**Kick-off: coolant hose for server racks**

Builders of liquid-cooled servers need flexible hose between cold plates and rack manifolds. We will supply it in cut lengths, 500,000 a year.

**Fit**
- Both ends go on 1/4 inch (dash -04) barbs: ridges 7.0 to 7.6 mm in diameter, 18 mm engagement, then a shoulder. The customer's ear clamps close on 10.5 to 13.5 mm.
- Routes run up to 520 mm from shoulder to shoulder. Leave enough to trim one barb's length off each end.
- Bends go down to 35 mm centreline radius without kinking.
- Technicians swap a hose with a cutter and clamp pliers.

**Duty**
- Deionised water or 25% propylene glycol, 5 to 65 °C. Nothing wetted may release matter that corrodes copper or blocks fine cold-plate channels.
- 9 bar working, 36 bar minimum burst. Pressure must not twist the hose or make it pull on the couplings.
- 1.5 l/min with under 0.05 bar lost per length; peaks of 2.5 l/min at under 1.5 m/s.
- Loops are evacuated to 0.8 bar below atmosphere before filling.
- The outside material must meet UL 94 V-0.
- At most 70 g per length.

**Delivery**
- Each length goes in a 180 x 150 x 35 mm compartment and stays bundled when lifted out. Data halls allow no loose packaging. Once opened, it must route freely.

We are a general hose and rubber-goods maker, with mixing, moulding, extrusion, textile and wire reinforcement, curing, fitting assembly and test, and the usual polymer, yarn, wire and hardware suppliers.

# The design

## What the barb and the flow leave open

The bore has to grip a 7.0 mm ridge, pass over a 7.6 mm one, and carry 2.5 l/min below 1.5 m/s.

- A 5 mm bore runs at 41,700 mm³/s / 19.6 mm² = 2.1 m/s. It also stretches 52% over the large ridge.
- A 7 mm bore has no stretch on the small ridge.
- A 6.3 mm bore runs at 41,700 / 31.2 = 1.34 m/s and stretches 11 to 21%.

I take 6.3 mm. The stretched rubber is the seal, and the clamp adds to it. The ends stay plain and square, so a technician can cut, push on and clamp.

For length, 520 mm of route plus two 18 mm trims makes 556 mm. A 600 mm length leaves 44 mm over.

## Holding 36 bar in a wall that still bends

The clamps allow 10.5 to 13.5 mm outside. I aim for the middle, 12 mm, which gives a total wall of 2.85 mm.

| Wall | Result |
|---|---|
| Plain rubber | At 36 bar the mean hoop stress is 3.6 x 6.3 / (2 x 2.85) = 4.0 MPa. That exceeds the rubber's modulus of about 3 MPa, so it balloons. |
| Hard plastic tube | Holds pressure, but is stiff in a 35 mm bend and seals poorly on a barb without its own fitting. |
| Rubber with outer steel braid | Strong, but each field cut leaves sharp wire ends, and the clamp bears on wire. |
| Rubber, textile braid, rubber | The yarn carries the pressure, soft rubber seals, and a knife cuts it. Chosen. |

I rate the hose at 10.3 bar working and 41.4 bar burst (150 and 600 psi), which clears the brief.

## A braid that neither twists nor pulls

Twelve yarns run round the tube, six left-handed and six right-handed, so their torques cancel. They lie at 54.7° to the axis. There tan² = 2, which matches the 2:1 ratio of hoop to lengthwise force from pressure, so length and diameter hardly change. On the 9.6 mm mean diameter one turn takes π x 9.6 / tan 54.7° = 21 mm.

At 41.4 bar:
- Axial force: 4.14 x π/4 x 9.6² = 300 N.
- Tension in all yarns: 300 / cos 54.7° = 520 N, or 43 N each.
- A 1,440 dtex polyester yarn at about 0.07 N/dtex bears 100 N. Twelve bear 1,200 N before losses to weaving and heat.

Each yarn passes over two and under two. Two yarns 0.18 mm thick cross in a 0.4 mm space, between 9.2 and 10.0 mm diameter.

The gap between neighbouring yarns is (π x 9.6 / 6 − 1.2) x cos 54.7° = 2.2 mm. Cover rubber passes through these windows and bonds to the tube. The tube has to span them: with its 1.45 mm wall, shear at burst is 4.14 x 2.2 / (4 x 1.45) = 1.6 MPa.

## Keeping the bore open under vacuum

For a long rubber ring I use 2E(t/D)³/(1−ν²), with E = 3 MPa and ν = 0.5.
- The tube alone (1.45 mm on a 7.75 mm mean diameter) collapses at about 0.05 MPa, below the 0.08 MPa needed.
- The full wall (2.85 mm on 9.15 mm) reaches about 0.24 MPa.

So the 1.0 mm cover has to be bonded to the tube, and is more than a skin.

## Clean inside, flame-retardant outside

One compound would have to be both. Flame-retardant filler is unwelcome in the coolant, so I use two EPDM compounds that cure together. EPDM suits glycol and water at 65 °C. PVC softens there, and silicone lets more water vapour through.

| Piece | Material | Process at 500,000 lengths (300 km) a year | What it asks of the shape |
|---|---|---|---|
| Inner tube, 6.3 to 9.2 mm | Peroxide-cured EPDM, 60 to 65 Shore A, free of sulphur and zinc | Extruded over a flexible mandrel | One constant round section; the mandrel sets the bore |
| Braid | Bought 1,440 dtex polyester yarn, dipped in RFL adhesive | Braided on the chilled, uncured tube | Equal left and right yarns, open windows |
| Cover, 10.0 to 12 mm | Peroxide-cured EPDM with alumina trihydrate, to UL 94 V-0 | Extruded over the braid | Even wall, concentric within 0.3 mm |

Moulding 600 mm lengths one by one would need a core and a parting line in each. Continuous layers are formed on a long mandrel and have no parting line, which leaves a smooth seat for the clamp. The yarn is the only bought item that stays in the hose.

## A bundle with nothing to throw away

| Bundle | Result |
|---|---|
| One open turn | 600 / π + 12 = 203 mm across: too wide |
| Two turns | 107 mm across, but springs open without a tie |
| Coil set by curing | Holds its shape, then fights the installer's route |
| Loose overhand knot | Held by its own spring and friction; opens by hand. Chosen. |

The knot has one large loop, with arcs of 46 and 68 mm radius, and closes through a 39 mm arc, its tightest. Both ends finish in straight runs, 57 and 30 mm long. One end lies raised on the loop and the other comes down to the table. Over the outside of the hose the bundle measures about 157 x 134 x 29 mm.

## From mandrel to knot

1. Coat the mandrel with a release agent that rinses off, and extrude the tube on it.
2. Chill the tube and braid it.
3. Extrude the cover over the braid.
4. Jacket the hose, cure all layers together in steam, and strip the jacket.
5. Drive out the mandrel with water.
6. Proof-test at twice working pressure, flush and dry.
7. Cut square through all layers at 600 mm.
8. Tie the knot by hand.

## Check against the brief

| Target | Verdict |
|---|---|
| 500,000 a year | Continuous layers suit it, but capacity isn't shown yet: 300 km at 21 mm a turn is about 14 million braider turns, from which the number of braiders has to be worked out. Tying is manual: at an estimated 10 s each, about 1,400 hours a year |
| Barb 7.0 to 7.6 mm | Met: 11 to 21% stretch |
| Clamp 10.5 to 13.5 mm | Met: 12 mm as made, and √(12² + 7.6² − 6.3²) = 12.7 mm where the hose is stretched over the large ridge |
| 520 mm route plus trims | Met: 600 mm |
| 35 mm bend without kinking | To be tested; the knot itself stays at 39 mm or more |
| Swap with cutter and clamp pliers | Met: plain ends |
| Coolant, 5 to 65 °C, clean | Compound chosen for it; extraction and ageing to be tested |
| 9 bar working, 36 bar burst | Rated 10.3 and 41.4 bar; to be tested |
| No twist or pull | Balanced by the braid; to be tested |
| Under 0.05 bar at 1.5 l/min | Met by estimate: with a friction factor of 0.05, 0.05 x 600/6.3 x ½ x 1,020 x 0.80² = 1.6 kPa, or 0.016 bar |
| Under 1.5 m/s at 2.5 l/min | Met: 1.34 m/s |
| 0.8 bar vacuum | Estimate holds for straight hose; to be tested in a bend |
| UL 94 V-0 outside | To be tested on the cover compound |
| 70 g | Depends on the cover compound's density, to be measured on the V-0 recipe: 47.6 cm³ of rubber, with that in the braid's windows, x 1.2 g/cm³ + 1.8 g yarn = 59 g. A cover compound of 1.4 g/cm³ would bring about 64 g, and one of 1.6 g/cm³ about 70 g |
| 180 x 150 x 35 mm, stays bundled | Size met; hold when lifted to be tested, and also whether the hose routes freely after storage in the knot |

Trade-offs I accept:
- Nothing stops an installer from overbending the hose until it kinks.
- The inner tube is not flame-retardant, and it shows at the cut ends.
- Yarn ends also show there, fluffed about 0.1 mm proud.
- Grip on the barb depends on the customer's clamp. At 10.3 bar, pressure on a 7.6 mm ridge pushes with 1.03 x 45.4 = 47 N. A hose that slips off sprays hot coolant into a live rack, so before release hose, barb and clamp must be shown to hold together at 65 °C up to the 36 bar of the brief, where the push is 3.6 x 45.4 = 163 N.

design.py (build123d, millimetres) builds the pieces and their assembly, and ends with product, the parts list, where each made piece names the folder of its shop programs.

FILE: design.py
"""EPDM liquid cooling hose, 1/4 inch, 10.3 bar: inner tube, polyester braid and cover, tied in a loose overhand knot."""
from itertools import accumulate, pairwise
from math import degrees, pi, radians, sin, tan

from build123d import *


# The wall
BORE = 6.3  # dash size -04: each end slides over a 1/4 inch hose barb, ridges 7.0 to 7.6
TUBE_D = 9.2  # the braid lies on the tube
COVER_BORE = 10.0  # and the cover on the braid; its rubber that strikes through the mesh to the tube is not drawn
OUTSIDE_D = 12.0
WORKING_BAR, BURST_BAR = 10.3, 41.4  # 150 and 600 psi
FLAME_CLASS = "UL 94 V-0"

# Two compounds, cured together
RUBBER = "rubber EPDM"
TUBE_COMPOUND = "peroxide-cured EPDM, 60 to 65 Shore A, free of sulphur and zinc"  # all that the coolant wets
COVER_COMPOUND = f"peroxide-cured EPDM, flame-retardant to {FLAME_CLASS} with alumina trihydrate"

# The braid: each yarn of 100 N carries 11 N at 150 psi and 43 N at 600 psi
YARN = "polyester yarn 1440 dtex, dipped in RFL adhesive"
YARNS = 12  # half of them left-handed, half right-handed
YARN_WIDE, YARN_THICK = 1.2, 0.18  # as the knife cuts it
FRAY_D, FRAY_HIGH = 0.6, 0.1  # each yarn fluffs out to a pale speck on the cut ends
BRAID_ANGLE = 54.7  # to the axis: neutral, so that pressure neither lengthens nor swells the hose
WAVES = 3  # in each turn: over two yarns and under two
BRAID_D = (TUBE_D + COVER_BORE) / 2
WAVE_HIGH = (COVER_BORE - BRAID_D - YARN_THICK) / 2  # each yarn touches the tube and the cover in turn
LAY = pi * BRAID_D / tan(radians(BRAID_ANGLE))

# The knot, from the raised end; it rests on the other end and on the right of the loop
# The hose is made straight and tied by hand; its strands spring against each other, here 0.1 to 0.6 apart
START = Pos(72, -32, 22.6) * Rot(-16.3, 9.2, 119)
LEAD, TAIL = 57, 30  # the free ends spring straight
CROSSING = 1.5 * OUTSIDE_D
CURVES = [  # the straight before it, the roll of its plane about the hose, its arcs as (angle, radius)
    (LEAD, 0, [(42, 70)]),  # over the loop and down through it
    (CROSSING, -18, [(89, 46), (180, 68)]),  # under the last strand, over its end, and round the front in one sweep
    (CROSSING, -7, [(122, 39)]),  # under the raised end and up round the right side
    (0, -81, [(33, 100)]),  # over the first strand and down to the table
]

RUNS = []  # (length, roll, radius), a straight having no radius
for straight, roll, arcs in CURVES + [(TAIL, 0, [])]:
    RUNS += [(straight, roll, None)] if straight else []
    RUNS += [(radians(angle) * radius, roll, radius) for angle, radius in arcs]
STATIONS = [0, *accumulate(length for length, _, _ in RUNS)]
LENGTH = STATIONS[-1]


def section_at(s):
    """The plane across the hose, s mm from its first end; it follows the knot without twist."""
    place = START
    for length, roll, radius in RUNS:
        run = min(s, length)
        if radius:
            place *= Rot(roll, 0, 0) * Pos(0, radius) * Rot(0, 0, degrees(run / radius)) * Pos(0, -radius) * Rot(-roll, 0, 0)
        else:
            place *= Pos(run, 0)
        s -= run
    return Plane(place * Plane.YZ.location)


def rubber_layer(inside_d, outside_d):
    """An extruded ring section along the knot, cut square at both ends."""
    with BuildPart() as layer:
        with BuildLine() as axis:
            for (a, b), (_, _, radius) in zip(pairwise(STATIONS), RUNS):
                first, middle, last = (section_at(s).origin for s in (a, (a + b) / 2, b))
                if radius:
                    ThreePointArc(first, middle, last)
                else:
                    Line(first, last)
        with BuildSketch(section_at(0)):
            Circle(outside_d / 2)
            Circle(inside_d / 2, mode=Mode.SUBTRACT)
        sweep(path=axis.wire())
    return layer.part


def make_inner_tube():
    return rubber_layer(BORE, TUBE_D)


def make_cover():
    return rubber_layer(COVER_BORE, OUTSIDE_D)


def make_braid():
    """Each yarn lies flat between tube and cover, and moves on by one place round the tube from row to row."""
    rows = round(LENGTH / LAY * YARNS)
    sections = [section_at(row * LENGTH / rows).location for row in range(rows + 1)]
    corners = [Pos(x * YARN_THICK / 2, y * YARN_WIDE / 2) for x, y in ((1, 1), (-1, 1), (-1, -1), (1, -1))]
    yarns = []
    for number in range(YARNS):
        hand, places = (-1) ** number, []
        for row, section in enumerate(sections):
            angle = (number + hand * row) * 360 / YARNS
            rise = hand * WAVE_HIGH * sin(radians(WAVES * angle))
            places.append(section * Rot(0, 0, angle) * Pos(BRAID_D / 2 + rise, 0))
        edges = [Edge.make_spline([(place * corner).position for place in places], parameters=list(range(rows + 1))) for corner in corners]
        sides = [Face.make_surface_from_curves(a, b) for a, b in pairwise(edges + edges[:1])]
        ends = [place * Face.make_rect(YARN_THICK, YARN_WIDE) for place in (places[0], places[-1])]
        yarns.append(Solid(Shell(sides + ends)))
        yarns += [place * Solid.make_cylinder(FRAY_D / 2, FRAY_HIGH) for place in (places[0] * Rot(180, 0, 0), places[-1])]
    return Compound(yarns)


if __name__ == "__main__":
    assembly = Compound(children=[
        Location() * make_inner_tube(),  # Inner tube-1
        Location() * make_braid(),  # Braid-1
        Location() * make_cover(),  # Cover-1
    ])

    inlet, outlet = section_at(2), section_at(LENGTH - 2)
    product = {
        "name": "EPDM liquid cooling hose, 1/4 inch",
        "yearly": 500000,
        "pieces": {
            "Inner tube": {"folder": "inner_tube", "material": RUBBER, "compound": TUBE_COMPOUND, "finish": "black rubber"},
            "Braid": {"bought": YARN, "material": "fabric", "finish": "light grey fabric", "grams": 1.8},
            "Cover": {"folder": "cover", "material": RUBBER, "compound": COVER_COMPOUND, "finish": "black rubber"},
        },
        "bodies": {"hose": ["Inner tube-1", "Braid-1", "Cover-1"]},
        # the yarn's adhesive dip bonds it to both rubbers in the cure
        "joins": [["Braid-1", "Inner tube-1", "glue"], ["Cover-1", "Braid-1", "glue"]],
        "order": [
            # one endless straight length: each layer is formed on the one before, then all are cured and cut together
            {"group": "cut length", "steps": [
                {"put": ["Inner tube-1"]},
                {"put": ["Braid-1"], "in_place": "wound"},
                {"put": ["Cover-1"], "in_place": "extruded"},
            ]},
            {"put": ["@cut length"], "in_place": "tied"},
        ],
        "spec": {
            "grams": 59,
            "flame": FLAME_CLASS,
            "burst_bar": BURST_BAR,
            "mates": [["Inner tube-1", "1/4 inch hose barb"]],
            # with its clamp cut, each end is pulled off its barb along its own axis; this is the raised end's
            "swap": {"pull": list(inlet.z_dir), "grip": "Cover-1", "tools": True},
            "loop": {"of": "PG25", "lpm": 1.5, "bar": WORKING_BAR},
            "flows": [{"of": "PG25", "bar": WORKING_BAR, "lpm": 1.5, "in": list(inlet.origin), "out": list(outlet.origin), "bore": 6}],
            "loads": [{"in": "Inner tube-1", "bar": WORKING_BAR}],
        },
    }
